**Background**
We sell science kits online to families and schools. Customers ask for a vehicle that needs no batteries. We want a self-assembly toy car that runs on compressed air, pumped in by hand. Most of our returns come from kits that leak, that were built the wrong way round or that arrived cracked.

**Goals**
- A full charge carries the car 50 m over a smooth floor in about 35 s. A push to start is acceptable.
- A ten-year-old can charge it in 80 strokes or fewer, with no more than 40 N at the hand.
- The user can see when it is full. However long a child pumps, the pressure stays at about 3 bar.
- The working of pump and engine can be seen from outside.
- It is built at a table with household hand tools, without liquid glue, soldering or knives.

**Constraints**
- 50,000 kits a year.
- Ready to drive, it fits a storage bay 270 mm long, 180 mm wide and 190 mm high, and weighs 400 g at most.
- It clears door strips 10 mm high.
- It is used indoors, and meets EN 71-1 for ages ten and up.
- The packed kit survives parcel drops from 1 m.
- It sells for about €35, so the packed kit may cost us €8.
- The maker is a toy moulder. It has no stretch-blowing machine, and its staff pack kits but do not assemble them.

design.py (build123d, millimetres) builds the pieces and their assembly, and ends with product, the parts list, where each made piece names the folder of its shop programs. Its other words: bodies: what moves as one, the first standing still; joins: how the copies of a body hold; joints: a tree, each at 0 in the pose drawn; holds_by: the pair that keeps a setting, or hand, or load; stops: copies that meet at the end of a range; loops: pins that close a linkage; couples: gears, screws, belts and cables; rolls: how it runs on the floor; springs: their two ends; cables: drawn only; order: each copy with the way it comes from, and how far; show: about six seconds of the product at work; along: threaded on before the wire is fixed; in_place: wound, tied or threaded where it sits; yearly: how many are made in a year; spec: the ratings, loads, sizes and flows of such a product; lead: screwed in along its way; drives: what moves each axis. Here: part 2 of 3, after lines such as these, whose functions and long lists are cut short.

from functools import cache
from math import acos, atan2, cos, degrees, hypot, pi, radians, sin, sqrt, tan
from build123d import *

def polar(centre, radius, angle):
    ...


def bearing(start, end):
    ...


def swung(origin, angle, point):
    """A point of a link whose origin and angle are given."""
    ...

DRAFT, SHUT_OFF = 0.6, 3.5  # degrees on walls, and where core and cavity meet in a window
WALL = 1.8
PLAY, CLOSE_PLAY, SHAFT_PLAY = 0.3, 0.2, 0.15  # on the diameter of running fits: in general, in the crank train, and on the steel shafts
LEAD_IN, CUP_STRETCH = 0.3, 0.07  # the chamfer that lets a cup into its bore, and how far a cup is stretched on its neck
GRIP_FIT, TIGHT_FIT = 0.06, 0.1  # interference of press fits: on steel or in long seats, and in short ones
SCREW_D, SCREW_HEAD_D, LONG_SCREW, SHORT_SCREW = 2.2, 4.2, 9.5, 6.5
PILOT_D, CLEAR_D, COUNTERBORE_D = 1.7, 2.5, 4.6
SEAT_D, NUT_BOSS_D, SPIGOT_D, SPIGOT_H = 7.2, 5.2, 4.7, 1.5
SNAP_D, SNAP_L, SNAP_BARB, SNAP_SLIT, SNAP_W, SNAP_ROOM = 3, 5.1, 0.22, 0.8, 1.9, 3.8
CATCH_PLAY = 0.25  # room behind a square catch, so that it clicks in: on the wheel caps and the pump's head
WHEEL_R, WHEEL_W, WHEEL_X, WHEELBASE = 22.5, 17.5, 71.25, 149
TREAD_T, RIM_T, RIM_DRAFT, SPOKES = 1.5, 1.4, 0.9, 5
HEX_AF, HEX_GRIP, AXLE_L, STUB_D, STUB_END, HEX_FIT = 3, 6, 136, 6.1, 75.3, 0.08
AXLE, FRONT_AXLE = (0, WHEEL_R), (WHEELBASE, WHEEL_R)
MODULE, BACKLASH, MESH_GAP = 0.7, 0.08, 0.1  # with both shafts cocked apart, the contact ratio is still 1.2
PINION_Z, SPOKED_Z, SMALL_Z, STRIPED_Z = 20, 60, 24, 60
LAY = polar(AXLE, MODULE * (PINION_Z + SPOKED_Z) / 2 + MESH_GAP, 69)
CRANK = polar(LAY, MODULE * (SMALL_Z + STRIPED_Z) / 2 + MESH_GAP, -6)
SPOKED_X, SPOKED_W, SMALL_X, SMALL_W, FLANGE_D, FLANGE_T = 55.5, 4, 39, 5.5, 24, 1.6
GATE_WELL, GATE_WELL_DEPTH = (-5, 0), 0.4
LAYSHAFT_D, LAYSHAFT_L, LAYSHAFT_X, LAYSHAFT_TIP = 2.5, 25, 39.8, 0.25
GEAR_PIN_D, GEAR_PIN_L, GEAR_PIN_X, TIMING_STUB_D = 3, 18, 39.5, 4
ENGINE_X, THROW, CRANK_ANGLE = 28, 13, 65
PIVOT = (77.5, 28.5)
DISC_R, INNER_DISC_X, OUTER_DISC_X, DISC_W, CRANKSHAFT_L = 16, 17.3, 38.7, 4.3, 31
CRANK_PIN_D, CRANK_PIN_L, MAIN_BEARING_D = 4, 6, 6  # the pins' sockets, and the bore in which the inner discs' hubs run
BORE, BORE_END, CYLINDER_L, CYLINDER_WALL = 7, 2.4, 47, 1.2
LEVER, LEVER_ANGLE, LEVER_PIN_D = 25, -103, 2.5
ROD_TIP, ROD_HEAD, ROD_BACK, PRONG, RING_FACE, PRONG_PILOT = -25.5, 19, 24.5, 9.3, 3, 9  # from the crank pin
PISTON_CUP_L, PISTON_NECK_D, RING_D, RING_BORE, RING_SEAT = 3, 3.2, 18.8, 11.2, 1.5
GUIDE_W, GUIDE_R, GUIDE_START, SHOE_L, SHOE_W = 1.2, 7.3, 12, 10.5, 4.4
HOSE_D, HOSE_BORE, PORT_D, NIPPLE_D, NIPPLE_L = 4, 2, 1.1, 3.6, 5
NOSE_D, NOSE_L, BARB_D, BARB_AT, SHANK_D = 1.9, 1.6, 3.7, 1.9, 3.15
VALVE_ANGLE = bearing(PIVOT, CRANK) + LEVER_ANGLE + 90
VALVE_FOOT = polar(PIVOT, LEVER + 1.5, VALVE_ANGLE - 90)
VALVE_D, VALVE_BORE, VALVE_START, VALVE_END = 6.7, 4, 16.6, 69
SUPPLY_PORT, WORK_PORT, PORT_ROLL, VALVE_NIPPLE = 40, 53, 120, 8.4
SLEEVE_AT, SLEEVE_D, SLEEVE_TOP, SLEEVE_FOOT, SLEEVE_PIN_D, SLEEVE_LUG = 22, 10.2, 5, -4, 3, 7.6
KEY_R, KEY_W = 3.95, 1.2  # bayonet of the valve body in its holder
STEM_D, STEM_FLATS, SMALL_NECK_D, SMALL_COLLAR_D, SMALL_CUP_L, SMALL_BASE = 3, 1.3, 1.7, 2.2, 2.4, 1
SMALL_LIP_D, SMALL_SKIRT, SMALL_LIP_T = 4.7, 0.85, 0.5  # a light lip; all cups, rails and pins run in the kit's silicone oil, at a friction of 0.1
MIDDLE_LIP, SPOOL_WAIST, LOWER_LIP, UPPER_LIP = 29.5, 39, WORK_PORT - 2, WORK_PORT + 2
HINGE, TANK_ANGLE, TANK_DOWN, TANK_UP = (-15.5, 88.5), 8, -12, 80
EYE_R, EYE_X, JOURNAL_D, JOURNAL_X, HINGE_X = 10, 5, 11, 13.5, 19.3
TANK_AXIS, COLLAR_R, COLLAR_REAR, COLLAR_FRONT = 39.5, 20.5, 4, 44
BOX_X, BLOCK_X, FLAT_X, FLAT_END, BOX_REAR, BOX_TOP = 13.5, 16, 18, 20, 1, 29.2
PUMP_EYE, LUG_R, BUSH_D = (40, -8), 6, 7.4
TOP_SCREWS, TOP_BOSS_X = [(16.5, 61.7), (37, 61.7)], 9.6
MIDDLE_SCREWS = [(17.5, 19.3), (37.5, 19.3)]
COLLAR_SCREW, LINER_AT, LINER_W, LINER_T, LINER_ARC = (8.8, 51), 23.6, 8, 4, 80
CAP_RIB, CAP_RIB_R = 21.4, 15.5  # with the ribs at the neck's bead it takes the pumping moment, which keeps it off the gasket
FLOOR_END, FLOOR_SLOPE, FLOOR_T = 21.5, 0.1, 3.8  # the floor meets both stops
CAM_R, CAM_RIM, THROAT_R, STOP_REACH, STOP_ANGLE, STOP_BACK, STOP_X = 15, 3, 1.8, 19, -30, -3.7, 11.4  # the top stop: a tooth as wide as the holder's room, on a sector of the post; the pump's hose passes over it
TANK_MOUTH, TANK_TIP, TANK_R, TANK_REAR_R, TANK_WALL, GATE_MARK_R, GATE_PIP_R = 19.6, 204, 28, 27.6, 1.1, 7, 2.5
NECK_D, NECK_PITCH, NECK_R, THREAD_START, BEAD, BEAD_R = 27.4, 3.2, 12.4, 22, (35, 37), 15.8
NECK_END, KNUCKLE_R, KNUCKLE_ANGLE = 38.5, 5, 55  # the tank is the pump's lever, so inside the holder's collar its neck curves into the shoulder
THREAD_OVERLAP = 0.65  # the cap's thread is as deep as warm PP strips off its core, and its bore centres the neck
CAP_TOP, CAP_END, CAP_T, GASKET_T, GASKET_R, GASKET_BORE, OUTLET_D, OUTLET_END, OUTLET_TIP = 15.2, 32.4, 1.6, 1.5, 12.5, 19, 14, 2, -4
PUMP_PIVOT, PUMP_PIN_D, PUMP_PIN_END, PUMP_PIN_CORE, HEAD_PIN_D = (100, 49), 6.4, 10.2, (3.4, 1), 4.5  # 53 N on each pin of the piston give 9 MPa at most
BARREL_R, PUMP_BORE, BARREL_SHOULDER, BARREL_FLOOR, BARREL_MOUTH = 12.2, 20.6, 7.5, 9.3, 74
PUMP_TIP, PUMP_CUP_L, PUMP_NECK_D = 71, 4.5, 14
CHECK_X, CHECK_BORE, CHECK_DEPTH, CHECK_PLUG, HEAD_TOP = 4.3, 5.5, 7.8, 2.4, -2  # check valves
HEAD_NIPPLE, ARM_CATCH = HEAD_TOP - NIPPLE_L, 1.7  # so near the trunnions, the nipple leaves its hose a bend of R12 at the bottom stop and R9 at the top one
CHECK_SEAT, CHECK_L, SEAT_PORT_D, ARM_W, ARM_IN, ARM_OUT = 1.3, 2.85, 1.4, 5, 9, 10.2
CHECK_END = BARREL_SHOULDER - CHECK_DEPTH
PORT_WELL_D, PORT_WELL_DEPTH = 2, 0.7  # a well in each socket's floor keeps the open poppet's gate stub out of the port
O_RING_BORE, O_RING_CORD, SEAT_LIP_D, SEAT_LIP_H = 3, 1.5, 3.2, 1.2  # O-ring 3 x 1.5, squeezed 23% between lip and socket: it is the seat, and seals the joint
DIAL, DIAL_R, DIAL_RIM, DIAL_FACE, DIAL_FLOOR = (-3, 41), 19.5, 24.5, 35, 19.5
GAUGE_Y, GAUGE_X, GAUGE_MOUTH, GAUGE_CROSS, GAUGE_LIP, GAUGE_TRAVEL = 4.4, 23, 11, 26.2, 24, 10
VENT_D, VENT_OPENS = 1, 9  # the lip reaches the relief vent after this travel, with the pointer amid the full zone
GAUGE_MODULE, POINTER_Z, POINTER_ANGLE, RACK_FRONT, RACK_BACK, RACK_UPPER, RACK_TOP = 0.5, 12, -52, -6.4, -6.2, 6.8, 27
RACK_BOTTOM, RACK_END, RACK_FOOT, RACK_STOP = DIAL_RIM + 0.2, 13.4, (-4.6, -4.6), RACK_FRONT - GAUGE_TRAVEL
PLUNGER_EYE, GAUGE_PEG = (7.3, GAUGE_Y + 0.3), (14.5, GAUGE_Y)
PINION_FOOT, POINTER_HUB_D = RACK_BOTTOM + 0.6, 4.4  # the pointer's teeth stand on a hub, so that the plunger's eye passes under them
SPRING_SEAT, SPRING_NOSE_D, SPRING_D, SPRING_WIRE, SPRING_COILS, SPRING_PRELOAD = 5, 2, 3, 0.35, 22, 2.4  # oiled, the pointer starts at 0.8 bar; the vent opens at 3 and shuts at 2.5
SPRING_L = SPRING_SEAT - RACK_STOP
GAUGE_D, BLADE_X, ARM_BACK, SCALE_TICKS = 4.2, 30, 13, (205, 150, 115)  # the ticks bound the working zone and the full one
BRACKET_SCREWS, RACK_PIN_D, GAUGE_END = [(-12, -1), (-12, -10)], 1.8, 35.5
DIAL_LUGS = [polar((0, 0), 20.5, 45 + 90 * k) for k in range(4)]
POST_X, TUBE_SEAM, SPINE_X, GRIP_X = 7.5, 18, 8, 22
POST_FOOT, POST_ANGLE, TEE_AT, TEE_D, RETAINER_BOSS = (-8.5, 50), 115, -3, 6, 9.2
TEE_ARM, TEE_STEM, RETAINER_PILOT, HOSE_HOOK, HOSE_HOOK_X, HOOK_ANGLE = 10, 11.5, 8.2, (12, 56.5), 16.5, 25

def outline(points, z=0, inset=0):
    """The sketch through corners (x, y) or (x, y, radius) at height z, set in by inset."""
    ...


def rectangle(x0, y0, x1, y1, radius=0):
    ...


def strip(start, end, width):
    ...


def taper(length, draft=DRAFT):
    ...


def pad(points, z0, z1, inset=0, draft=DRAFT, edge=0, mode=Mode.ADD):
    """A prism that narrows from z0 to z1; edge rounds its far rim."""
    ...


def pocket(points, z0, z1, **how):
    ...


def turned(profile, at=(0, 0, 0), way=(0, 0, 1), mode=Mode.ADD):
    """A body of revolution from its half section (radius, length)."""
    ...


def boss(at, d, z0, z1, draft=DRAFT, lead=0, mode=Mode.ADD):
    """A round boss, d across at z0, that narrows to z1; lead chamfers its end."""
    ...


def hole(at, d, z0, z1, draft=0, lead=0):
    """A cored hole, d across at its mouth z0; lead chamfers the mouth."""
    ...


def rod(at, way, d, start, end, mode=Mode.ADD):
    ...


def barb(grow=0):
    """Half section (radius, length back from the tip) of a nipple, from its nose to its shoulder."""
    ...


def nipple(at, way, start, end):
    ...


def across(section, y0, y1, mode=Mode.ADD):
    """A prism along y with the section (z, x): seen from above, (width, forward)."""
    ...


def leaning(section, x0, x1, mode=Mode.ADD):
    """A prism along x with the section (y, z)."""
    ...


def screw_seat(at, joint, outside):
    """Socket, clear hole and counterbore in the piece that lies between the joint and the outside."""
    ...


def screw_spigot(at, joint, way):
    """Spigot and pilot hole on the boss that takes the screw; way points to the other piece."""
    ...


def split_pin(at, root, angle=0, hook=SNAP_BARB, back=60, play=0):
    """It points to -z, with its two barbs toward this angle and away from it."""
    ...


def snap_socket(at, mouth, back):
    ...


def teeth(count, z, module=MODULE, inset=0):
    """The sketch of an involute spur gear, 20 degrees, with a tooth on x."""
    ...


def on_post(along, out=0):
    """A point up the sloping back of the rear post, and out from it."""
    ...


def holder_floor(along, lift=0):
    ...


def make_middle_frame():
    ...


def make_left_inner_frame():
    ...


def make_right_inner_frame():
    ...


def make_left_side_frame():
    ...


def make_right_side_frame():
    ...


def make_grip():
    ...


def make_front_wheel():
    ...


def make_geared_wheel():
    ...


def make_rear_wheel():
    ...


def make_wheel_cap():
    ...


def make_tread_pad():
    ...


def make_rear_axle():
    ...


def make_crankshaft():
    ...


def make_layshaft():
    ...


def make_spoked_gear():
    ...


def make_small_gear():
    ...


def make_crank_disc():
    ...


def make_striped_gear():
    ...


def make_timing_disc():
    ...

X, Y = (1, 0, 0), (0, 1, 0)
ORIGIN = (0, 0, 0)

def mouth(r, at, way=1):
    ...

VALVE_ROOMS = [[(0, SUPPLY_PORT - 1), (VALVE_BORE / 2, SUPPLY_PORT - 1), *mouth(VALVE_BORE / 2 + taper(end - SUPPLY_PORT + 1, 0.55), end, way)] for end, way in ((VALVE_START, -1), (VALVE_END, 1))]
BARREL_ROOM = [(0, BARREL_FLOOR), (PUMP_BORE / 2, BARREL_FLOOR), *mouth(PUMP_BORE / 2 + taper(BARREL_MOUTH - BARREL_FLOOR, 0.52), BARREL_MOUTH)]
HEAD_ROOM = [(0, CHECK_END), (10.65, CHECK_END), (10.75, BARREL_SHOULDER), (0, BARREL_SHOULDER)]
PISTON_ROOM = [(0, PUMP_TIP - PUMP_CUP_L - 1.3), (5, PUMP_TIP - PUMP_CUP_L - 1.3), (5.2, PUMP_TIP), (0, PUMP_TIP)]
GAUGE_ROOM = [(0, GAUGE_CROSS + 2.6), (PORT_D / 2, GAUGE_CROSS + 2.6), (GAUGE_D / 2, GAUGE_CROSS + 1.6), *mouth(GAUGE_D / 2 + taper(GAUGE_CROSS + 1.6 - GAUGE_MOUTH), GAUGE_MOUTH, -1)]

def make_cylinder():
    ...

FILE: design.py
def make_piston_rod():
    guide, neck = BORE / 2 - 0.15, ROD_TIP + 1.2
    back = neck + PISTON_CUP_L
    with BuildPart() as piston:
        for way in (-1, 1):
            pad(rectangle(ROD_HEAD, -PRONG - 2.3, ROD_BACK, PRONG + 2.3, 1.8), 0, 4.7 * way)
        leaning([(-12, -2.5), (-1.5, -4.65, 8), (1.5, -4.65, 8), (12, -2.5), (12, 2.5), (1.5, 4.65, 8), (-1.5, 4.65, 8), (-12, 2.5)], 0, 30, Mode.INTERSECT)
        for way in (-1, 1):
            for y0, y1 in ((-10, -0.7), (0.7, 10)):
                pocket(rectangle(ROD_HEAD + 1.5, y0, ROD_BACK - 1.5, y1, 0.6), 5 * way, 0.9 * way)
        with BuildPart(mode=Mode.PRIVATE) as cross:
            rod(ORIGIN, X, 2 * guide, back + 1, ROD_HEAD + 0.5)
            leaning([(y * a, z * b) for a, b in ((1, 1), (-1, 1), (-1, -1), (1, -1)) for y, z in (((4, 0.8), (0.8, 0.8), (0.75, 4)) if a == b else ((0.75, 4), (0.8, 0.8), (4, 0.8)))], ROD_TIP, ROD_BACK, Mode.INTERSECT)
        add(cross.part)
        turned([(0, ROD_TIP), (1.8, ROD_TIP), (2.2, neck - 0.5), (2.2, neck), (PISTON_NECK_D / 2, neck), (PISTON_NECK_D / 2, back), (guide, back + 0.04), (guide, back + 1.4), (0, back + 1.5)], way=X)
        for side in (-1, 1):
            turned([(0, RING_FACE), (2.6, RING_FACE), (2.6, RING_FACE + 3.5), (2.15, RING_FACE + 4), (2.15, ROD_HEAD + 1), (0, ROD_HEAD + 1)], (0, PRONG * side, 0), X)
            rod((0, PRONG * side, 0), X, PILOT_D, RING_FACE, PRONG_PILOT, Mode.SUBTRACT)
    return piston.part


def make_crank_ring():
    """z along the cylinder, the crank pins on x."""
    shoulder, pin, groove = OUTER_DISC_X - ENGINE_X - 0.25, (CRANK_PIN_D - CLOSE_PLAY) / 2, GUIDE_R + 0.5
    tip, slot = shoulder + CRANK_PIN_L, (GUIDE_W + SHAFT_PLAY) / 2
    with BuildPart() as ring:
        for end in (RING_FACE, -2.5):
            boss((0, 0), RING_D, 0, end, lead=0.6)
            for side in (-1, 1):
                boss((0, PRONG * side), SEAT_D - 0.3, 0, end)
        for side in (-1, 1):
            turned([(0, 7), (2.7, 7), (2.7, shoulder), (pin, shoulder, 0.4), (pin, tip - 0.3), (pin - 0.3, tip), (0, tip)], way=(side, 0, 0))
            hole((0, PRONG * side), CLEAR_D, RING_FACE, RING_SEAT)
            hole((0, PRONG * side), COUNTERBORE_D, -2.5, RING_SEAT, DRAFT)
        for end in (RING_FACE, -2.5):
            hole((0, 0), RING_BORE + 0.06, end, 0, DRAFT, lead=0.5)
        for side in (-1, 1):  # a shoe stays on its rail when the ring has passed the cylinder's mouth
            pad(rectangle(side * RING_BORE / 2, -SHOE_W / 2, side * (RING_D / 2 + 0.1), SHOE_W / 2, 0.5), 0, -SHOE_L, edge=0.3)
        for end in (RING_FACE, -SHOE_L):  # the groove fits the rails' flanks and is clear of their crests
            pocket(rectangle(-groove, -slot, groove, slot), 0, end, draft=-0.55)
    return ring.part


def cup_seal(neck_d, heel_d, lip_d, length, base, skirt, lip_t, hub=0):
    """A cup seal, stretched onto its neck, whose thin skirt the air presses out; the lip is at z = 0 and faces -z."""
    bore, lip, floor = neck_d / 2 * (1 - CUP_STRETCH), lip_d / 2, length - base
    knee = heel_d / 2 + 0.2
    inside = [(bore, 0), (bore + hub, 0), (bore + hub + 0.05, floor)] if hub else [(bore, floor)]
    with BuildPart() as cup:
        turned([*inside, (knee - skirt, floor), (lip - lip_t, 0), (lip, 0), (lip - 0.03, 0.3), (knee, floor), (heel_d / 2, length), (bore, length)])
    return cup.part


def small_groove(lip, way):
    """Half section of the seat of a small cup whose lip lies here and faces this way; the collar lies inside the skirt."""
    heel, collar = lip - way * SMALL_CUP_L, lip - way * (SMALL_CUP_L - SMALL_BASE)
    return [(STEM_D / 2, heel), (SMALL_NECK_D / 2, heel), (SMALL_NECK_D / 2, collar), (SMALL_COLLAR_D / 2, collar), (SMALL_COLLAR_D / 2, lip + way * 0.6), (STEM_D / 2, lip + way * 0.6)][::way]


def make_valve_body():
    collar = SLEEVE_AT + SLEEVE_TOP
    with BuildPart() as valve:
        turned([(0, VALVE_START), (VALVE_D / 2 - 0.1, VALVE_START), (VALVE_D / 2, VALVE_START + 0.4), (VALVE_D / 2, collar), (4.1, collar), (4.1, collar + 1.2), (VALVE_D / 2, collar + 1.2), (VALVE_D / 2, VALVE_END), (0, VALVE_END)], way=X)
        pad(rectangle(VALVE_START, -KEY_R, SLEEVE_AT + SLEEVE_FOOT - 0.1, -3), -KEY_W / 2, KEY_W / 2, draft=0)  # the key locks behind the holder
        for port, side in ((WORK_PORT, 1), (SUPPLY_PORT, -1)):
            nipple((port, 0, 0), (0, side, 0), 2.4, VALVE_NIPPLE)
            rod((port, 0, 0), (0, side, 0), PORT_D, 0, VALVE_NIPPLE, Mode.SUBTRACT)
        for room in VALVE_ROOMS:
            turned(room, way=X, mode=Mode.SUBTRACT)
    return valve.part


def make_valve_holder():
    """z along the valve, the pins on x."""
    r = SLEEVE_D / 2
    with BuildPart() as holder:
        for end in (SLEEVE_TOP, SLEEVE_FOOT):
            boss((0, 0), SLEEVE_D, 0, end)
        pad(rectangle(-r, 0.5, r, SLEEVE_LUG + 2.7, 0.5), -2.3, 2.3, draft=0)
        turned([(0, -r - 4), (1.2, -r - 4), (SLEEVE_PIN_D / 2, -r - 3.7), (SLEEVE_PIN_D / 2, r + 3.7), (1.2, r + 4), (0, r + 4)], way=X)
        hole((0, 0), VALVE_D - TIGHT_FIT, SLEEVE_TOP, -5)
        for end, band, lead in ((SLEEVE_TOP, 2, 0.3), (SLEEVE_FOOT, -2, 0)):
            hole((0, 0), VALVE_D + 0.05, end, band, 1, lead=lead)
            pocket(rectangle(-KEY_W / 2 - 0.2, 3, KEY_W / 2 + 0.2, KEY_R + 0.2), end, 0)
        rod((0, SLEEVE_LUG, 0), X, PILOT_D, -r, r, Mode.SUBTRACT)
    return holder.part


def make_spool():
    stem, tip = STEM_D / 2, UPPER_LIP + SMALL_CUP_L + 1.3
    waist = [(stem, SPOOL_WAIST - 2.2), (SMALL_NECK_D / 2, SPOOL_WAIST - 1), (SMALL_NECK_D / 2, SPOOL_WAIST + 1), (stem, SPOOL_WAIST + 2.2)]
    grooves = small_groove(MIDDLE_LIP, 1) + waist + small_groove(LOWER_LIP, -1) + small_groove(UPPER_LIP, -1)
    slot = LEVER_PIN_D / 2 + PLAY / 2
    with BuildPart() as spool:
        for end in (1.6, -4.8):
            pad(rectangle(-4.3, -4.3, 8, 4.3, 0.8), 0, end)
            pocket(rectangle(-6, -2.35, 5.6, 2.35), end, 0)
        pocket(rectangle(-slot - 0.05, -5, slot + 0.05, 5), -4.8, 0)
        pocket(rectangle(4, -5, 9, 5), -4.8, -1.6)
        turned([(0, 6), (stem, 6), *grooves, (stem, tip - 0.7), (stem - 0.5, tip), (0, tip)], way=X)
        for side in (-1, 1):  # two flats lead the air from port to port, and a waist from flat to flat
            for end in (STEM_D, -STEM_D):
                pocket(rectangle(MIDDLE_LIP + 1.5, side * STEM_FLATS / 2, LOWER_LIP - 1.5, side * STEM_D), end, 0)
    return spool.part


def make_tee():
    with BuildPart() as tee:
        turned([(0, -4.6), (TEE_D / 2, -4.5), (TEE_D / 2, 4.5), (0, 4.6)], way=X)
        for way, end in ((X, TEE_ARM), ((-1, 0, 0), TEE_ARM), (Y, TEE_STEM)):
            nipple(ORIGIN, way, 2, end)
        rod(ORIGIN, X, PORT_D, -TEE_ARM, TEE_ARM, Mode.SUBTRACT)
        rod(ORIGIN, Y, PORT_D, 0, TEE_STEM, Mode.SUBTRACT)
    return tee.part


def saddle(inset=0, mode=Mode.ADD):
    return pad([(-5.5, -5.2, 1.2), (5.5, -5.2, 1.2), (5.5, 5.5, 1.2), (2.5, 7.5), (-2.5, 7.5), (-5.5, 5.5, 1.2)], 0, TEE_D + 1.5, inset=inset, draft=3, mode=mode)


def make_tee_retainer():
    """z out of the post's back, y up it."""
    with BuildPart() as retainer:
        saddle()
        boss((0, RETAINER_BOSS), 8, 0, 8.5, lead=0.6)
        leaning([(-TEE_D / 2 - 0.6, 0), (TEE_D / 2 + 0.6, 0), (TEE_D / 2 + 0.5, TEE_D + 0.05, 2), (-TEE_D / 2 - 0.5, TEE_D + 0.05, 2)], -6, 6, Mode.SUBTRACT)
        hole((0, 0), NIPPLE_D + 0.2, TEE_D - 1, TEE_D + 2)
        hole((0, RETAINER_BOSS), CLEAR_D, 0, 3)
        hole((0, RETAINER_BOSS), COUNTERBORE_D + 0.1, 8.5, 2.5, DRAFT)
    return retainer.part


# ---- Pump: x along the barrel, y across the car

def make_pump_piston():
    r, neck = PUMP_BORE / 2 - 0.2, PUMP_TIP - 1.6
    back = neck - PUMP_CUP_L
    with BuildPart() as piston:
        turned([(0, 7.8), (r, 8.2, 1), (r, back - 0.12), (PUMP_NECK_D / 2, back), (PUMP_NECK_D / 2, neck), (8, neck + 0.05), (8, neck + 0.7), (7.2, PUMP_TIP), (0, PUMP_TIP)], way=X)
        bay = (back - 10) / 4
        with BuildPart(mode=Mode.PRIVATE) as coring:  # hollow from below
            for k in range(4):
                pad(rectangle(10 + k * bay, -7, 10 + (k + 1) * bay - 1.5, 7, 1), -r - 1, r)
            leaning([(-9, -r - 1), (9, -r - 1), (9, 1), (4.5, r - 2.2, 6), (-4.5, r - 2.2, 6), (-9, 1)], 0, PUMP_TIP, Mode.INTERSECT)
        add(coring.part, mode=Mode.SUBTRACT)
        turned(PISTON_ROOM, way=X, mode=Mode.SUBTRACT)
        eye = SPINE_X - WALL - 0.25
        across([(-2, 0), (-1.6, 8.6), (1.6, 8.6), (2, 0)], -eye, eye)
        rod(ORIGIN, Y, PUMP_PIN_D + 1.6, -eye, eye)
        for side in (-1, 1):
            turned([(0, eye - 1), (PUMP_PIN_D / 2 + 0.7, eye - 1), (PUMP_PIN_D / 2 + 0.7, eye), (PUMP_PIN_D / 2, eye, 0.5), (PUMP_PIN_D / 2, PUMP_PIN_END - 0.3), (PUMP_PIN_D / 2 - 0.3, PUMP_PIN_END), (0, PUMP_PIN_END)], way=(0, side, 0))
            rod(ORIGIN, (0, side, 0), *PUMP_PIN_CORE, PUMP_PIN_END, Mode.SUBTRACT)
    return piston.part


def check_chamber(floor, towards):
    """The socket in which a poppet moves. The inlet's is on the barrel, the outlet's in the head."""
    r = CHECK_BORE / 2
    turned([(r, 0), (r + 1.2, 0), (r + 1.05, CHECK_DEPTH), *mouth(r, CHECK_DEPTH)[1::-1]], floor, towards)
    rod(floor, towards, PORT_WELL_D, -PORT_WELL_DEPTH, 0, Mode.SUBTRACT)


def check_plug(foot, towards):
    """The other piece's plug, whose lip carries the O-ring into the socket."""
    r, lip, top = (CHECK_BORE - 0.15) / 2, SEAT_LIP_D / 2, CHECK_PLUG + SEAT_LIP_H
    turned([(0, 0), (r, 0), (r, CHECK_PLUG), (lip, CHECK_PLUG), (lip, top), (0, top)], foot, towards)


def make_pump_barrel():
    with BuildPart() as barrel:
        rod(ORIGIN, X, 2 * BARREL_R, BARREL_SHOULDER, BARREL_MOUTH)
        turned(BARREL_ROOM, way=X, mode=Mode.SUBTRACT)
        check_chamber((BARREL_SHOULDER, CHECK_X, 0), (-1, 0, 0))
        check_plug((BARREL_SHOULDER, -CHECK_X, 0), (-1, 0, 0))
        for side in (-1, 1):
            rod((0, CHECK_X * side, 0), X, SEAT_PORT_D, CHECK_END, BARREL_FLOOR, Mode.SUBTRACT)
            arm = [(ARM_IN - 0.12, BARREL_SHOULDER), (ARM_IN, ARM_CATCH - 1.8), (ARM_OUT, ARM_CATCH - 1.8), (ARM_OUT + 0.9, ARM_CATCH - 0.4), (ARM_OUT + 0.9, ARM_CATCH), (ARM_OUT, ARM_CATCH), (ARM_OUT, BARREL_SHOULDER)]
            across([(z * side, x) for z, x in arm], -ARM_W / 2, ARM_W / 2)  # snap arms for the head
    return barrel.part


def make_pump_head():
    with BuildPart() as head:
        turned([(0, HEAD_TOP), (BARREL_R, HEAD_TOP, 0.8), (BARREL_R, BARREL_SHOULDER), (0, BARREL_SHOULDER)], way=X)
        across([(-BARREL_R, HEAD_TOP + taper(BARREL_R)), (0, HEAD_TOP), (BARREL_R, HEAD_TOP + taper(BARREL_R)), (BARREL_R, HEAD_TOP - 1), (-BARREL_R, HEAD_TOP - 1)], -BARREL_R, BARREL_R, Mode.SUBTRACT)  # draft on the top
        for side in (-1, 1):
            turned([(0, 8), (2.9, 10.4), (2.9, 12.9), (HEAD_PIN_D / 2, 12.9, 0.3), (HEAD_PIN_D / 2, 17.2), (HEAD_PIN_D / 2 - 0.3, 17.5), (0, 17.5)], way=(0, side, 0))
            pocket(rectangle(CHECK_END + 0.05, -ARM_W / 2 - 0.25, ARM_CATCH + CATCH_PLAY, ARM_W / 2 + 0.25), side * (BARREL_R + 1), side * ARM_IN, draft=0)
        turned(HEAD_ROOM, way=X, mode=Mode.SUBTRACT)
        nipple((0, -CHECK_X, 0), X, CHECK_END, HEAD_NIPPLE)
        check_chamber((CHECK_END, -CHECK_X, 0), X)
        check_plug((CHECK_END, CHECK_X, 0), X)
        for side, port in ((-1, PORT_D), (1, SEAT_PORT_D)):
            rod((0, CHECK_X * side, 0), X, port, HEAD_NIPPLE, BARREL_SHOULDER, Mode.SUBTRACT)
    return head.part


def make_check_valve():
    """A poppet; z = 0 is the face that lands on the O-ring. Two nubs keep the port behind it open."""
    r = CHECK_BORE / 2 - 0.2
    with BuildPart() as poppet:
        turned([(0, -3), (0.42, -3), (0.45, 0), (r - 0.03, 0), (r, CHECK_L - 1.2), (0, CHECK_L - 1.2)])
        for side in (-1, 1):
            boss((1.7 * side, 0), 1.2, CHECK_L - 1.2, CHECK_L, draft=0)
    return poppet.part


def make_pivot_bush():
    inner = BLOCK_X - WALL
    with BuildPart() as bush:
        boss((0, 0), BUSH_D + 1.6, inner, inner - 1.1, draft=0)
        boss((0, 0), BUSH_D, inner, HINGE_X + 0.4, lead=0.4)
        hole((0, 0), HEAD_PIN_D + PLAY, inner - 1.1, HINGE_X - 1.4, lead=0.3)
        pocket(rectangle(-1, -0.6, 1, 0.6), HINGE_X + 0.4, HINGE_X - 0.2, draft=0)
    return bush.part


# ---- Tank and holder: x along the tank, y up from the hinge, z across

def half_round(profile, mode=Mode.ADD):
    """The half above the seam of a body turned about the tank's axis."""
    with BuildPart(mode=Mode.PRIVATE) as body:
        revolve(Pos(0, TANK_AXIS) * outline([(x, r) for r, x in profile]), Axis((0, TANK_AXIS, 0), X), 180)
    add(body.part, mode=mode)


def collar_section(inset):
    r = COLLAR_R - inset
    return [(0, 0), (r - 6.5, 0), (r, 10), (r, COLLAR_FRONT + 1), (0, COLLAR_FRONT + 1)]


def holder_back(inset=0):
    """What lies ahead of the rear wall, which steps out below the collar."""
    return [(BOX_REAR + inset, -25), (COLLAR_FRONT + 4 * inset, -25), (COLLAR_FRONT + 4 * inset, 70), (COLLAR_REAR + inset, 70), (COLLAR_REAR + inset, BOX_TOP - inset), (BOX_REAR + inset, BOX_TOP - inset)]


def holder_skin(inset=0):
    """The outer body of a holder half."""
    half_round(collar_section(inset))
    pocket(rectangle(-5, 20, FLAT_END + inset, 60), COLLAR_R + 1, FLAT_X - inset)  # the left flat is the gauge's seat
    pad([(-1, 30), (-1, 2), (0, -EYE_R + 0.05), holder_floor(26), (26, 30)], 0, BOX_X - inset, inset=inset)
    pad(holder_back(), 0, 30, inset=inset, mode=Mode.INTERSECT)
    pad([(24.5, 27), (24.5, -12.5), (39, -13.5), (41, -2), (43.4, 13), (43.4, 27)], 0, BLOCK_X - inset, inset=inset)
    pad([(2, -8), (13.5, -18.8, 3), (19.5, -17, 2), (22, -9)], 0, BOX_X - inset, inset=inset + 0.05)
    pad(rectangle(35.5, TANK_AXIS - 4.8, COLLAR_FRONT + 2.5, TANK_AXIS + 4.8, 0.6), 0, COLLAR_R + 1.8 - inset, inset=inset)
    pad([(3, -3), (25, 3.5), (25, 7), (3, 3)], 0, BOX_X + 1.4 - inset, inset=inset)
    pad([holder_floor(3, 0.9), holder_floor(38, 0.9), holder_floor(38, 3), holder_floor(3, 3)], 0, FLAT_X - inset, inset=inset)  # the flange along its foot
    boss((0, 0), 2 * (EYE_R - inset), 0, HINGE_X - inset, draft=0.9, lead=0.6)
    boss(PUMP_EYE, 2 * (LUG_R - inset), 0, HINGE_X - inset, lead=0.4)


def holder_windows():
    """The ways of the pump's hose and of the barrel through a holder's walls; the hose slides 13 mm in the rear one, and swings out through the front one"""
    ways = ((rectangle(BOX_REAR - 2, 16.3, BOX_REAR + 3, 27.2), 3.6), (rectangle(37, -2, 47, 6.9), BLOCK_X - WALL), (rectangle(39, 5, 46.5, 16), 8))
    return [pad(points, 0, height, draft=SHUT_OFF, mode=Mode.PRIVATE) for points, height in ways]

def holder_half(left):
    room_r, box_in, block_in = COLLAR_R - WALL, BOX_X - WALL, BLOCK_X - WALL
    with BuildPart(mode=Mode.PRIVATE) as room:
        half_round([(0, 0), (room_r - 7, 0), (room_r, 10.8), (room_r, COLLAR_FRONT - 0.4), (room_r + 1.6, COLLAR_FRONT + 3), (0, COLLAR_FRONT + 3)])
        pocket(rectangle(-5, 20, FLAT_END + WALL, 60), COLLAR_R + 1, FLAT_X - WALL, draft=-DRAFT)
        pad([(2, 30), (2, -16), holder_floor(14.6, -3), holder_floor(14.6, -0.1), (*holder_floor(11, -0.1), THROAT_R - 0.1), polar((0, 0), CAM_R + 0.4, STOP_ANGLE), polar((0, 0), STOP_REACH + 0.5, STOP_ANGLE), holder_floor(STOP_REACH - 1, FLOOR_T), holder_floor(FLOOR_END, FLOOR_T), (FLOOR_END, -22), (28, -22), (28, 30)], 0, box_in)
        pad(holder_back(WALL), 0, 30, mode=Mode.INTERSECT)
        pad([(26.3, 26), (26.3, -22), (50, -22), (50, 6), (40.4, 6), (41.6, 13), (41.6, 26)], 0, block_in)
    with BuildPart() as holder:
        holder_skin()
        add(room.part, mode=Mode.SUBTRACT)
        pocket([(0, -12), holder_floor(0, -0.02), holder_floor(23, -0.02), (23, -22), (0, -22)], 0, box_in, draft=DRAFT)
        pocket([(-12, 4), (-12, -14), (3, -14), polar((0, 0), CAM_R, -46), polar((0, 0), 4, -46), (10, -2), (10, 4)], 0, POST_X + 0.6)
        hole((0, 0), 2 * EYE_R + 0.9, 0, EYE_X + 0.3, DRAFT)
        add(holder_windows(), mode=Mode.SUBTRACT)
        boss((0, 0), 15, box_in + 0.5, POST_X + 0.6)
        pad([holder_floor(STOP_REACH - 0.6, 0.9), holder_floor(FLOOR_END - 0.1, 0.9), (FLOOR_END - 0.1, -2, 1), (STOP_REACH + 0.4, -2, 0.6)], box_in + 0.5, 0)  # a gusset carries the floor where it meets the stops
        pad(rectangle(STOP_REACH + 0.5, -3, FLOOR_END - 0.2, 5.5, 0.6), box_in + 0.5, 8)
        hole((0, 0), JOURNAL_D + taper(JOURNAL_X) + PLAY, 0, JOURNAL_X + 0.3, DRAFT)
        hole((0, 0), 13.5, HINGE_X, JOURNAL_X + 0.3 + WALL, DRAFT)
        for start, bore in ((CAP_RIB, CAP_RIB_R), (BEAD[0] - WALL - 0.1, NECK_R + 0.1), (BEAD[1] + 0.1, NECK_R + 0.1)):
            with BuildPart(mode=Mode.PRIVATE) as rib:  # round the cap, and on each side of the neck's bead
                pad(rectangle(start, 21, start + WALL, 62), COLLAR_R, 0)
                add(room.part, mode=Mode.INTERSECT)
                half_round([(0, start - 1), (bore, start - 1), (bore, start + 3), (0, start + 3)], Mode.SUBTRACT)
            add(rib.part)
        pad(strip(MIDDLE_SCREWS[0], (CAP_RIB + 0.3, 21.9), 2.2), box_in + 0.5, 0)
        half_round([(0, 2), (OUTLET_D / 2 + 0.5, 2), (OUTLET_D / 2 + 0.5, 7), (0, 7)], Mode.SUBTRACT)
        hole(PUMP_EYE, BUSH_D - GRIP_FIT, block_in, HINGE_X, DRAFT)
        hole(holder_floor(14.5, -4.3), 2.2, BOX_X, BOX_X - 0.7)
        for x, y0, y1 in ((37, 36.5, 42.5), (39.5, 38, 41)):
            pocket(rectangle(x, TANK_AXIS + y0 - 39.5, x + 1, TANK_AXIS + y1 - 39.5), COLLAR_R + 1.8, COLLAR_R + 1.3, draft=0)
        for screw, skin, outside in [((0, 0), JOURNAL_X + 1, JOURNAL_X + 0.3 + WALL), (MIDDLE_SCREWS[0], box_in + 0.5, BLOCK_X + 0.5), (MIDDLE_SCREWS[1], block_in + 0.5, BLOCK_X + 1)]:
            for end in (0 if left or screw == (0, 0) else 7, outside):
                boss(screw, SEAT_D + 0.1, skin, end)
            if left:
                screw_seat(screw, 0, outside)
            else:
                boss(screw, NUT_BOSS_D + 0.2, 7, 0)  # slim where the pump's hose passes under it
                screw_spigot(screw, 0, -1)
                hole(screw, COUNTERBORE_D, outside, 8.2, DRAFT)
        with BuildPart(mode=Mode.PRIVATE) as pillar:
            boss(COLLAR_SCREW, SEAT_D + 0.2 if left else NUT_BOSS_D + 0.4, COLLAR_R, 0)
            pad(strip(COLLAR_SCREW, (COLLAR_REAR + 0.8, COLLAR_SCREW[1]), 3.6), COLLAR_R, 0)
            half_round(collar_section(0.6), Mode.INTERSECT)
        add(pillar.part)
        if left:
            screw_seat(COLLAR_SCREW, 0, COLLAR_R)
        else:
            screw_spigot(COLLAR_SCREW, 0, -1)
            hole(COLLAR_SCREW, PILOT_D - 0.12, 7, 13, DRAFT)
        for screw in TOP_SCREWS:
            boss(screw, NUT_BOSS_D if left else SEAT_D - 0.2, 0, TOP_BOSS_X, lead=0.4)
            if left:
                screw_spigot(screw, 0, -1)
                hole(screw, PILOT_D + 0.3, TOP_BOSS_X, 7)
            else:
                screw_seat(screw, 0, TOP_BOSS_X)
        if left:
            for x, y in BRACKET_SCREWS:
                for end in (FLAT_X, 11.5):
                    boss((DIAL[0] - x, DIAL[1] + y), 5, 15, end)
                hole((DIAL[0] - x, DIAL[1] + y), PILOT_D + 0.1, FLAT_X, 11.5, 0.8)
            mirror(about=Plane.XY, mode=Mode.REPLACE)
    return holder.part


def make_left_holder():
    return holder_half(left=True)


def make_right_holder():
    return holder_half(left=False)


def make_holder_pad():
    with BuildPart() as liner:
        revolve(Plane.XZ * outline(rectangle(COLLAR_R - WALL - LINER_T, 0, COLLAR_R - WALL, LINER_W)), Axis.Z, LINER_ARC)
    return liner.part


def neck_thread(root, crest, start):
    """Two turns of the bottle neck's thread, right-handed, with flanks of 20 degrees."""
    sink = 0.2 if root > crest else -0.2
    ridge = Plane.XZ * outline([(root + sink, start - 0.95), (crest, start - 0.45), (crest + sink / 4, start + 0.45), (root + sink, start + 0.95)])
    for turn in range(2):
        with Locations((0, 0, turn * NECK_PITCH)):
            add(Solid.sweep(ridge, Wire([Edge.make_helix(NECK_PITCH, NECK_PITCH, root, (0, 0, start))]), is_frenet=True))


def tank_section(inset):
    crown, ball = TANK_TIP - TANK_R, TANK_R - inset
    spot = lambda r, z: Vector(r, 0, z)
    bore = NECK_R - inset
    neck = [(bore, TANK_MOUTH), (bore, BEAD[0] - 0.4), (bore + 0.6, sum(BEAD) / 2), (bore, BEAD[1] + 0.4)] if inset else [(NECK_R, TANK_MOUTH), (NECK_R, BEAD[0]), (BEAD_R, BEAD[0]), (BEAD_R, BEAD[1]), (NECK_R, BEAD[1])]
    knuckle = [spot(*polar((NECK_R + KNUCKLE_R, NECK_END), KNUCKLE_R + inset, 180 - KNUCKLE_ANGLE * k / 2)) for k in range(3)]
    neck = [spot(0, TANK_MOUTH), *(spot(*point) for point in neck), knuckle[0]]
    ring = polar((0, crown), ball, degrees(acos(GATE_MARK_R / TANK_R)))
    mark = [spot(*ring), spot(ring[0] - 1, ring[1] - 0.15), spot(GATE_PIP_R + 0.8, ring[1] - 0.05), spot(GATE_PIP_R - 0.5, TANK_TIP - inset), spot(0, TANK_TIP - inset), neck[0]]
    waist, shoulder = spot(TANK_REAR_R - inset, 68), spot(ball, crown)
    edges = [Edge.make_line(a, b) for a, b in zip(neck, neck[1:])]
    edges += [Edge.make_three_point_arc(*knuckle), Edge.make_three_point_arc(knuckle[-1], spot(23.3 - 0.85 * inset, 52 + 0.5 * inset), waist), Edge.make_line(waist, shoulder),
              Edge.make_three_point_arc(shoulder, spot(*polar((0, crown), ball, 45)), mark[0]), *(Edge.make_line(a, b) for a, b in zip(mark, mark[1:]))]
    return Face(Wire(edges))


def make_tank():
    with BuildPart() as tank:  # blown from a parison instead of stretched from a preform; the wall is thicker for that, and bears 7.5 MPa at 3 bar
        revolve(tank_section(0), Axis.Z)
        neck_thread(NECK_R, NECK_D / 2, THREAD_START)
        revolve(tank_section(TANK_WALL), Axis.Z, mode=Mode.SUBTRACT)
    return tank.part


def make_tank_cap():
    r, roof = NECK_D / 2, CAP_TOP + CAP_T
    with BuildPart() as cap:
        turned([(OUTLET_D / 2 + 0.2, CAP_TOP), (r + 1.55, CAP_TOP, 1), (r + 1.8, CAP_END), (r + 0.22, CAP_END), (r + 0.01, TANK_MOUTH + 1), (GASKET_R + 0.2, TANK_MOUTH + 0.3), (GASKET_R + 0.1, roof), (OUTLET_D / 2 + 0.2, roof)])  # the step centres the gasket
        neck_thread(r + 0.1, r - THREAD_OVERLAP, THREAD_START + 1.3)
    return cap.part


def make_gasket():
    with BuildPart() as gasket:
        with BuildSketch():
            Circle(GASKET_R)
            Circle(GASKET_BORE / 2, mode=Mode.SUBTRACT)
        extrude(amount=GASKET_T)
    return gasket.part


def make_outlet():
    r, seat = OUTLET_D / 2, CAP_TOP + CAP_T
    with BuildPart() as outlet:
        turned([(0, OUTLET_END), (r - 0.16, OUTLET_END, 1.2), (r, seat), (NECK_R, seat), (NECK_R, seat + CAP_T), (0, seat + CAP_T)])
        pocket(rectangle(-NECK_R, NECK_R - GATE_WELL_DEPTH, NECK_R, NECK_R + 1), seat, seat + CAP_T, draft=0)  # a flat keeps the gate's stub off the cap
        nipple(ORIGIN, (0, 0, 1), OUTLET_END, OUTLET_TIP)
        hole((0, 0), OUTLET_D - 3, seat + CAP_T, OUTLET_END + 1.5, DRAFT)
        hole((0, 0), PORT_D, OUTLET_TIP, OUTLET_END + 2)
    return outlet.part


# ---- Gauge: x rearward, y up, z outward from the middle of the car

def guard_block(inset=0, mode=Mode.ADD):
    return pad(rectangle(35.2, -16.8, 40.4, 20.6, 1), FLAT_X, 32.5, inset=inset, draft=2.5, mode=mode)


def make_gauge_bracket():
    arms = [[(10, 12), (19, 16), (40.4, 16), (40.4, 20.6, 1), (17.5, 20.6, 3), (8, 16.3)], [(9, -16.8), (40.4, -16.8, 1), (40.4, -12.4), (11, -12.4)]]
    with BuildPart() as bracket:
        guard_block()
        leaning([(-12.4, 17), (16, 17), (15.7, 27.8, 2), (-1.5, 27.8, 2), (-12.3, DIAL_FLOOR - 0.5)], 30, 50, Mode.SUBTRACT)
        leaning([(-18, 20), (-16.8, 21.2), (-3.5, 32.4, 5), (20.3, 32.4, 4.5), (20.7, 20), (24, 20), (24, 35), (-18, 35)], 30, 50, Mode.SUBTRACT)
        pocket(rectangle(36.9, -1.5, 38.7, 15.5, 0.6), 32.5, 31.4, draft=2.5)  # the groove along the guard
        for arm in arms:
            pad(arm, FLAT_X, DIAL_FLOOR + 0.5, inset=0.05)
            pad(arm, FLAT_X, ARM_BACK, inset=0.05, edge=1)
        boss((0, 0), 2 * DIAL_R, FLAT_X, DIAL_RIM)
        pad(rectangle(-22.5, -15.3, -8, 15.3, 3.5), FLAT_X, 21.5, edge=0.8)
        for lug in DIAL_LUGS:
            boss(lug, 5.2, FLAT_X, DIAL_RIM)
            boss(lug, SNAP_ROOM + 2.2, FLAT_X, DIAL_RIM - SNAP_L + 1.2)
            if lug[0] > 0:
                boss(lug, SNAP_ROOM + 2.2, FLAT_X, ARM_BACK)
            snap_socket(lug, DIAL_RIM, ARM_BACK if lug[0] > 0 else FLAT_X)
        hole((0, 0), 2 * DIAL_R - 3.2, DIAL_RIM, DIAL_FLOOR, DRAFT)
        pocket(rectangle(12, GAUGE_Y - VALVE_D / 2 - 0.2, 22, GAUGE_Y + VALVE_D / 2 + 0.2), DIAL_RIM, DIAL_FLOOR + 0.1)
        hole(GAUGE_PEG, 2.8, DIAL_FLOOR + 0.1, FLAT_X)
        boss((0, 0), 4.6, DIAL_FLOOR, DIAL_RIM)
        hole((0, 0), 2.2 + PLAY + 0.08, DIAL_RIM, FLAT_X, 0.8, lead=0.2)
        pad(rectangle(-14.5, RACK_BACK - 1.4, 8, RACK_BACK - 0.2), DIAL_FLOOR, RACK_TOP)  # two guides keep the rack in mesh
        pad(rectangle(0, RACK_UPPER + 0.2, GAUGE_MOUTH - 0.5, RACK_UPPER + 1.5), DIAL_FLOOR, RACK_TOP)
        pad([(-DIAL_R + 0.9, -2), (RACK_STOP, -2), (RACK_STOP, 8), (-DIAL_R + 2.6, 8), (-DIAL_R + 0.9, 2)], DIAL_FLOOR, DIAL_RIM)  # the spring's seat
        pad(rectangle(RACK_STOP - 1.5, -2, RACK_STOP, 2), DIAL_RIM, RACK_TOP, inset=taper(DIAL_RIM - DIAL_FLOOR), draft=0)
        for side in (-1, 1):  # the spring lies between two ribs
            inner = GAUGE_Y + side * (SPRING_D + PLAY) / 2
            pad(rectangle(RACK_STOP - 0.3, inner, SPRING_SEAT - GAUGE_TRAVEL - 0.5, inner + side * 1.2), DIAL_FLOOR, DIAL_RIM - 0.1)
        for screw in BRACKET_SCREWS:
            hole(screw, CLEAR_D, DIAL_FLOOR, FLAT_X)
    return bracket.part


def make_gauge_body():
    """x along the bore, which lies at y = z = 0."""
    end = GAUGE_CROSS + 3.6
    with BuildPart() as body:
        rod(ORIGIN, X, VALVE_D, GAUGE_MOUTH, end - 1)
        turned([(0, end - 1), (VALVE_D / 2, end - 1), (NIPPLE_D / 2 - 0.1, end + 0.6), (0, end + 0.6)], way=X)
        nipple(ORIGIN, X, end - 1, GAUGE_END)
        boss((GAUGE_PEG[0], 0), 2.6, -2.4, FLAT_X + 0.2 - GAUGE_X, draft=0, lead=0.3)
        for side in (-1, 1):
            nipple((GAUGE_CROSS, 0, 0), (0, side, 0), 2.4, VALVE_NIPPLE)
        rod((GAUGE_CROSS, 0, 0), Y, PORT_D, -VALVE_NIPPLE, VALVE_NIPPLE, Mode.SUBTRACT)
        turned(GAUGE_ROOM, way=X, mode=Mode.SUBTRACT)
        rod(ORIGIN, X, PORT_D, GAUGE_CROSS + 2.6, GAUGE_END, Mode.SUBTRACT)
        hole((GAUGE_LIP - VENT_OPENS - VENT_D / 2, 0), VENT_D, VALVE_D, 0)  # the relief vent
    return body.part


def make_plunger():
    stem, heel = STEM_D / 2, GAUGE_LIP - SMALL_CUP_L
    guide, eye = GAUGE_D / 2 - 0.1, (PLUNGER_EYE[0], PLUNGER_EYE[1] - GAUGE_Y)
    nose, tip = SPRING_NOSE_D / 2, RACK_STOP + GAUGE_TRAVEL + 0.5
    with BuildPart() as plunger:
        turned([(0, tip), (nose - 0.4, tip), (nose, tip + 0.8), (nose, SPRING_SEAT), (stem, SPRING_SEAT), (stem, heel - 6), (guide, heel - 5), (guide, heel), *small_groove(GAUGE_LIP, 1)[1:4], (SMALL_COLLAR_D / 2, GAUGE_LIP), (0.7, GAUGE_LIP + 0.6), (0, GAUGE_LIP + 0.6)], way=X)
        for way in (-1, 1):
            boss(eye, 3.8, 0, way * (RACK_BOTTOM - GAUGE_X), draft=0)
        hole(eye, RACK_PIN_D - TIGHT_FIT, 2, -2)
    return plunger.part


def make_rack():
    pitch, line = pi * GAUGE_MODULE, -GAUGE_MODULE * POINTER_Z / 2
    flank = lambda y: pitch / 4 - BACKLASH / 2 - (y - line) * tan(radians(20))
    root, tip = line - 1.25 * GAUGE_MODULE, line + 0.8 * GAUGE_MODULE
    cogs = [(pitch * (k + 0.5) + side * flank(y), y) for k in range(-2, 8) for side, y in ((-1, root), (-1, tip), (1, tip), (1, root))]
    frame = [(RACK_END, root), (RACK_END, RACK_BACK), (RACK_FRONT, RACK_BACK, 2), (RACK_FRONT, RACK_UPPER, 4.5), (GAUGE_MOUTH, RACK_UPPER), (GAUGE_MOUTH, 3.7), (-4.2, 3.7, 2), (-4.2, root)]
    with BuildPart() as rack:
        pad(frame + cogs, RACK_BOTTOM, RACK_TOP, draft=0)
        boss(PLUNGER_EYE, RACK_PIN_D, RACK_BOTTOM, RACK_BOTTOM - 3.2, draft=0, lead=0.2)
        boss(RACK_FOOT, 2, RACK_BOTTOM, DIAL_FLOOR + 0.2)
    return rack.part


def make_pointer():
    blade = [swung((0, 0), POINTER_ANGLE, p) + p[2:] for p in ((17, -0.7), (17, 0.7), (0, 2), (-8.5, 3, 1.5), (-8.5, -3, 1.5), (0, -2))]
    with BuildPart() as pointer:
        extrude(teeth(POINTER_Z, PINION_FOOT, GAUGE_MODULE), RACK_TOP + 0.3 - PINION_FOOT, dir=(0, 0, 1))
        boss((0, 0), POINTER_HUB_D, PINION_FOOT, DIAL_RIM + 0.2)
        boss((0, 0), 2.2, DIAL_RIM + 0.2, FLAT_X + 0.4, lead=0.3)
        for end in (RACK_TOP + 0.3, 31.4):
            boss((0, 0), 7.4, BLADE_X, end)
        pad(blade, BLADE_X, BLADE_X + 1.2, draft=0)
        hole((0, 0), 2.2 + PLAY, 31.4, RACK_TOP - 1, lead=0.3)
    return pointer.part


def cover_skin(inset=0, mode=Mode.ADD):
    return boss((0, 0), 2 * (DIAL_R - 0.07 - inset), DIAL_RIM, DIAL_FACE - inset, lead=0.7, mode=mode)


def cover_notch(end, mode):
    return rod((0, GAUGE_Y, GAUGE_X), X, VALVE_D + 0.1, 10, end, mode)


def make_gauge_cover():
    with BuildPart() as cover:
        cover_skin()
        for lug in DIAL_LUGS:
            boss(lug, 4.2, DIAL_RIM, DIAL_FACE + 0.4, lead=0.4)
            split_pin(lug, DIAL_RIM, bearing((0, 0), lug))
            hole(lug, 1.8, DIAL_FACE + 0.4, DIAL_RIM + 3, 1)
        hole((0, 0), 2 * DIAL_R - 2.8, DIAL_RIM, DIAL_FACE - 1.4, DRAFT)
        for tick in SCALE_TICKS:
            pocket(strip(polar((0, 0), 14, tick), polar((0, 0), 17.5, tick), 0.6), DIAL_FACE, DIAL_FACE - 0.25, draft=0)
        boss((0, 0), 4, DIAL_FACE - 1.4, 31.7)
        boss((0, 0), 2.2, 31.7, 28.8, draft=0, lead=0.3)
        cover_notch(22, Mode.SUBTRACT)
    return cover.part


def make_gauge_spring():
    with BuildPart() as spring:
        turned(rectangle(SPRING_D / 2 - SPRING_WIRE, 0, SPRING_D / 2, SPRING_L))
    return spring.part


# ---- Standard parts

def tapping_screw(length):
    r, head = SCREW_D / 2, SCREW_HEAD_D / 2
    with BuildPart() as screw:
        turned([(0, -length), (0.2, -length), (r, 1.76 - length), (r, 0), (head, 0), (head, 1.06), (1.4, 1.83), (0, 1.83)])
        for angle in (0, 90):
            pocket(strip(polar((0, 0), -1.1, angle), polar((0, 0), 1.1, angle), 0.5), 1.83, 0.9, draft=0)
    return screw.part


def make_long_screw():
    return tapping_screw(LONG_SCREW)


def make_short_screw():
    return tapping_screw(SHORT_SCREW)


def make_gear_pin():
    with BuildPart() as pin:
        Cylinder(GEAR_PIN_D / 2, GEAR_PIN_L, align=(Align.CENTER, Align.CENTER, Align.MIN))
        chamfer(pin.edges().filter_by(GeomType.CIRCLE), 0.3)
    return pin.part


def make_o_ring():
    with BuildPart() as ring:
        Torus((O_RING_BORE + O_RING_CORD) / 2, O_RING_CORD / 2)
    return ring.part


def make_small_cup():
    return cup_seal(SMALL_NECK_D, VALVE_BORE - 0.4, SMALL_LIP_D, SMALL_CUP_L, SMALL_BASE, SMALL_SKIRT, SMALL_LIP_T)


def make_piston_cup():
    return cup_seal(PISTON_NECK_D, BORE - 0.4, BORE + 1.1, PISTON_CUP_L, 1, 0.85, 0.65, hub=0.82)


def make_pump_cup():
    return cup_seal(PUMP_NECK_D, PUMP_BORE + 0.4, PUMP_BORE + 1.7, PUMP_CUP_L, 1.5, 1.1, 0.9, hub=1.5)  # its heel is squeezed too, and drags with about 7 N


# ---- Where the links stand

SIDE = Plane.YZ.location
LEFT, RIGHT = -1, 1
SIDES = (LEFT, RIGHT)
ALONG, BACK = Rot(0, 90, 0), Rot(0, -90, 0)  # lay a piece's z along its link's x, or against it


def link(at, angle=0, x=0):
    return SIDE * Location((at[0], at[1], x), (0, 0, angle))


def outward(side, at, angle, x):
    """On a cross shaft, x from the middle, with z pointing out of the car."""
    return link(at, angle, side * x) * Rot(0 if side == RIGHT else 180, 0, 0)


def meshed(count, angle, centre, other_count, other):
    """The angle of the other gear that meshes with a gear standing at this angle."""
    line = bearing(centre, other)
    return line + 180 - 180 / other_count - (angle - line) * count / other_count


PIN_ANGLE = {LEFT: CRANK_ANGLE, RIGHT: CRANK_ANGLE + 180}
PIN = {side: polar(CRANK, THROW, PIN_ANGLE[side]) for side in SIDES}
ROCK = {side: bearing(PIVOT, PIN[side]) for side in SIDES}
LEVER_PIN = {side: polar(PIVOT, LEVER, ROCK[side] + LEVER_ANGLE) for side in SIDES}
SHIFT = {side: LEVER * sin(radians(ROCK[side] - bearing(PIVOT, CRANK))) for side in SIDES}
CYLINDER = {side: link(PIVOT, ROCK[side], side * ENGINE_X) for side in SIDES}
PISTON = {side: link(PIN[side], ROCK[side], side * ENGINE_X) for side in SIDES}
VALVE = {side: link(VALVE_FOOT, VALVE_ANGLE, side * ENGINE_X) for side in SIDES}
VALVE_BODY = {side: VALVE[side] * Rot(side * PORT_ROLL, 0, 0) for side in SIDES}
SPOOL = {side: VALVE[side] * Pos(SHIFT[side], 0, 0) * Rot(90, 0, 0) for side in SIDES}

REAR_ANGLE, FRONT_ANGLE = {LEFT: -82, RIGHT: 158}, {LEFT: 125, RIGHT: 151}
REAR_WHEEL = {side: outward(side, AXLE, REAR_ANGLE[side], WHEEL_X) for side in SIDES}
FRONT_WHEEL = {side: outward(side, FRONT_AXLE, FRONT_ANGLE[side], WHEEL_X) for side in SIDES}
WHEELS = [REAR_WHEEL[LEFT], REAR_WHEEL[RIGHT], FRONT_WHEEL[LEFT], FRONT_WHEEL[RIGHT]]
SPOKED_ANGLE = meshed(PINION_Z, REAR_ANGLE[LEFT], AXLE, SPOKED_Z, LAY) % (360 / SPOKED_Z) + 24
SMALL_ANGLE = meshed(STRIPED_Z, CRANK_ANGLE, CRANK, SMALL_Z, LAY)

TRUNNION = swung(HINGE, TANK_ANGLE, PUMP_EYE)
PUMP_ANGLE = bearing(TRUNNION, PUMP_PIVOT)
HOLDER = link(HINGE, TANK_ANGLE)
TANK = HOLDER * Pos(0, TANK_AXIS, 0) * ALONG
BARREL = link(TRUNNION, PUMP_ANGLE) * Rot(-90, 0, 0)
PUMP = link(PUMP_PIVOT, PUMP_ANGLE + 180) * Rot(90, 0, 0)
GAUGE = HOLDER * Pos(*DIAL, 0) * Rot(0, 180, 0)
GAUGE_BORE = GAUGE * Pos(0, GAUGE_Y, GAUGE_X)
RETAINER = link(on_post(TEE_AT), POST_ANGLE + 90) * ALONG * Rot(0, 0, 180)
TEE = RETAINER * Pos(0, 0, TEE_D / 2) * Rot(90, 0, 0)
CHECK_SEATS = [BARREL * Pos(CHECK_END + CHECK_PLUG, CHECK_X, 0) * ALONG, BARREL * Pos(BARREL_SHOULDER - CHECK_PLUG, -CHECK_X, 0) * BACK]  # inlet, outlet
CHECK_LIFT = CHECK_DEPTH - CHECK_PLUG - CHECK_SEAT - CHECK_L
CHECK_RESTS = [CHECK_LIFT, 0]  # the barrel slopes, so the inlet valve lies open and the outlet valve shut


def spot(place, x=0, y=0, z=0):
    return tuple(round(v, 3) for v in (place * Pos(x, y, z)).position)


def way(place, x=0, y=0, z=0):
    return tuple(round(v, 5) for v in ((place * Pos(x, y, z)).position - place.position).normalized())


def at(point, x=0):
    return spot(link(point, 0, x))


def leaving(place):
    return spot(place), way(place, 1)


def on_holder(x, along, up, heading):
    return spot(HOLDER, along, up, x), way(HOLDER, heading[1], heading[2], heading[0])


# ---- The hoses that lie still, in the car's own frame

def laid_hose(start, through, end):
    """Silicone hose, stretched over two nipples; start and end are their tips, with x pointing out of each."""
    straight, bore = 1.5, [(r, -back) for r, back in barb(-0.1)]
    cuff = [*bore, *((hypot(r, sqrt(HOSE_D ** 2 - HOSE_BORE ** 2) / 2), -back) for r, back in ((SHANK_D / 2, NIPPLE_L), (SHANK_D / 2, BARB_AT + 1), (BARB_D / 2, NOSE_L))), (HOSE_D / 2 + 0.02, 0), (HOSE_D / 2 - 0.2, 0.6), (HOSE_BORE / 2 + 0.1, 0.6)]
    points = [spot(start, straight), *(point for point, _ in through), spot(end, straight)]
    headings = [way(start, 1), *(heading for _, heading in through), way(end, -1)]
    with BuildPart() as tube:
        with BuildLine() as path:
            Line(spot(start), points[0])
            for k in range(len(points) - 1):
                Spline(points[k:k + 2], tangents=headings[k:k + 2])
            Line(points[-1], spot(end))
        with BuildSketch(Plane(spot(start), z_dir=headings[0])):
            Circle(HOSE_D / 2)
            Circle(HOSE_BORE / 2, mode=Mode.SUBTRACT)
        sweep(path=path.wire())
        for tip in (start, end):
            turned(cuff, *leaving(tip))
    return tube.part


def valve_hose(side):
    rise = way(link(HOSE_HOOK, HOOK_ANGLE), 1)
    through = [((side * (HOSE_HOOK_X + 0.5), -3.5, 49), rise), (at(HOSE_HOOK, side * HOSE_HOOK_X), rise), ((side * (HOSE_HOOK_X - 1), 46, 66), (0, 1, 0.08))]
    return laid_hose(TEE * Rot(0, 0, 90 - 90 * side * way(TEE, 1)[0]) * Pos(TEE_ARM, 0), through, VALVE_BODY[side] * Pos(SUPPLY_PORT, -VALVE_NIPPLE) * Rot(0, 0, -90))


def make_left_valve_hose():
    return valve_hose(LEFT)


def make_right_valve_hose():
    return valve_hose(RIGHT)


def make_tank_hose():
    through = [on_holder(6, -34, 44, (0.25, -0.85, 0.45)), on_holder(-7, -39, 69, (-0.9, 0.3, 0.3)), on_holder(1 - GAUGE_X, -30, 62, (-0.25, 0.15, -0.95))]
    return laid_hose(TANK * Pos(0, 0, OUTLET_TIP) * ALONG, through, GAUGE_BORE * Pos(GAUGE_CROSS, VALVE_NIPPLE) * Rot(0, 0, 90))


if __name__ == "__main__":
    long_screw, short_screw, tread_pad = make_long_screw(), make_short_screw(), make_tread_pad()
    front_wheel, wheel_cap, crank_disc, bush = make_front_wheel(), make_wheel_cap(), make_crank_disc(), make_pivot_bush()
    cylinder, piston_rod, crank_ring, piston_cup = make_cylinder(), make_piston_rod(), make_crank_ring(), make_piston_cup()
    valve_body, valve_holder, spool, small_cup = make_valve_body(), make_valve_holder(), make_spool(), make_small_cup()
    check_valve, o_ring, holder_pad = make_check_valve(), make_o_ring(), make_holder_pad()
    assembly = Compound(children=[
        SIDE * make_middle_frame(),  # Middle frame-1
        SIDE * make_left_inner_frame(),  # Left inner frame-1
        SIDE * make_right_inner_frame(),  # Right inner frame-1
        SIDE * make_left_side_frame(),  # Left side frame-1
        SIDE * make_right_side_frame(),  # Right side frame-1
        SIDE * make_grip(),  # Grip-1
        REAR_WHEEL[LEFT] * make_geared_wheel(),  # Geared wheel-1
        REAR_WHEEL[RIGHT] * make_rear_wheel(),  # Rear wheel-1
        link(AXLE, REAR_ANGLE[RIGHT]) * make_rear_axle(),  # Rear axle-1
        *[FRONT_WHEEL[side] * front_wheel for side in SIDES],  # Front wheel
        *[outward(side, FRONT_AXLE, 0, STUB_END) * wheel_cap for side in SIDES],  # Wheel cap
        *[wheel * Rot(0, 0, 360 * k / SPOKES) * tread_pad for wheel in WHEELS for k in range(SPOKES)],  # Tread pad
        outward(LEFT, LAY, SPOKED_ANGLE, SPOKED_X) * make_spoked_gear(),  # Spoked gear-1
        outward(LEFT, LAY, SMALL_ANGLE, SMALL_X) * make_small_gear(),  # Small gear-1
        outward(LEFT, LAY, 0, LAYSHAFT_X) * make_layshaft(),  # Layshaft-1
        outward(LEFT, CRANK, PIN_ANGLE[LEFT], OUTER_DISC_X) * make_striped_gear(),  # Striped gear-1
        outward(LEFT, CRANK, 0, GEAR_PIN_X) * make_gear_pin(),  # Gear pin-1
        outward(RIGHT, CRANK, PIN_ANGLE[RIGHT], OUTER_DISC_X) * make_timing_disc(),  # Timing disc-1
        *[outward(side, CRANK, PIN_ANGLE[side], INNER_DISC_X) * crank_disc for side in SIDES],  # Crank disc
        link(CRANK, CRANK_ANGLE) * make_crankshaft(),  # Crankshaft-1
        *[CYLINDER[side] * cylinder for side in SIDES],  # Cylinder
        *[PISTON[side] * piston_rod for side in SIDES],  # Piston rod
        *[PISTON[side] * ALONG * crank_ring for side in SIDES],  # Crank ring
        *[PISTON[side] * Pos(ROD_TIP + 1.2, 0, 0) * ALONG * piston_cup for side in SIDES],  # Piston cup
        *[VALVE_BODY[side] * valve_body for side in SIDES],  # Valve body
        *[VALVE[side] * Pos(SLEEVE_AT, 0, 0) * ALONG * valve_holder for side in SIDES],  # Valve holder
        *[SPOOL[side] * spool for side in SIDES],  # Spool

        *[SPOOL[side] * Pos(lip, 0, 0) * way * small_cup for side in SIDES for lip, way in ((MIDDLE_LIP, BACK), (LOWER_LIP, ALONG), (UPPER_LIP, ALONG))],  # Small cup
        GAUGE_BORE * Pos(GAUGE_LIP, 0, 0) * BACK * small_cup,  # Small cup-7
        TEE * make_tee(),  # Tee-1
        RETAINER * make_tee_retainer(),  # Tee retainer-1
        PUMP * make_pump_piston(),  # Pump piston-1
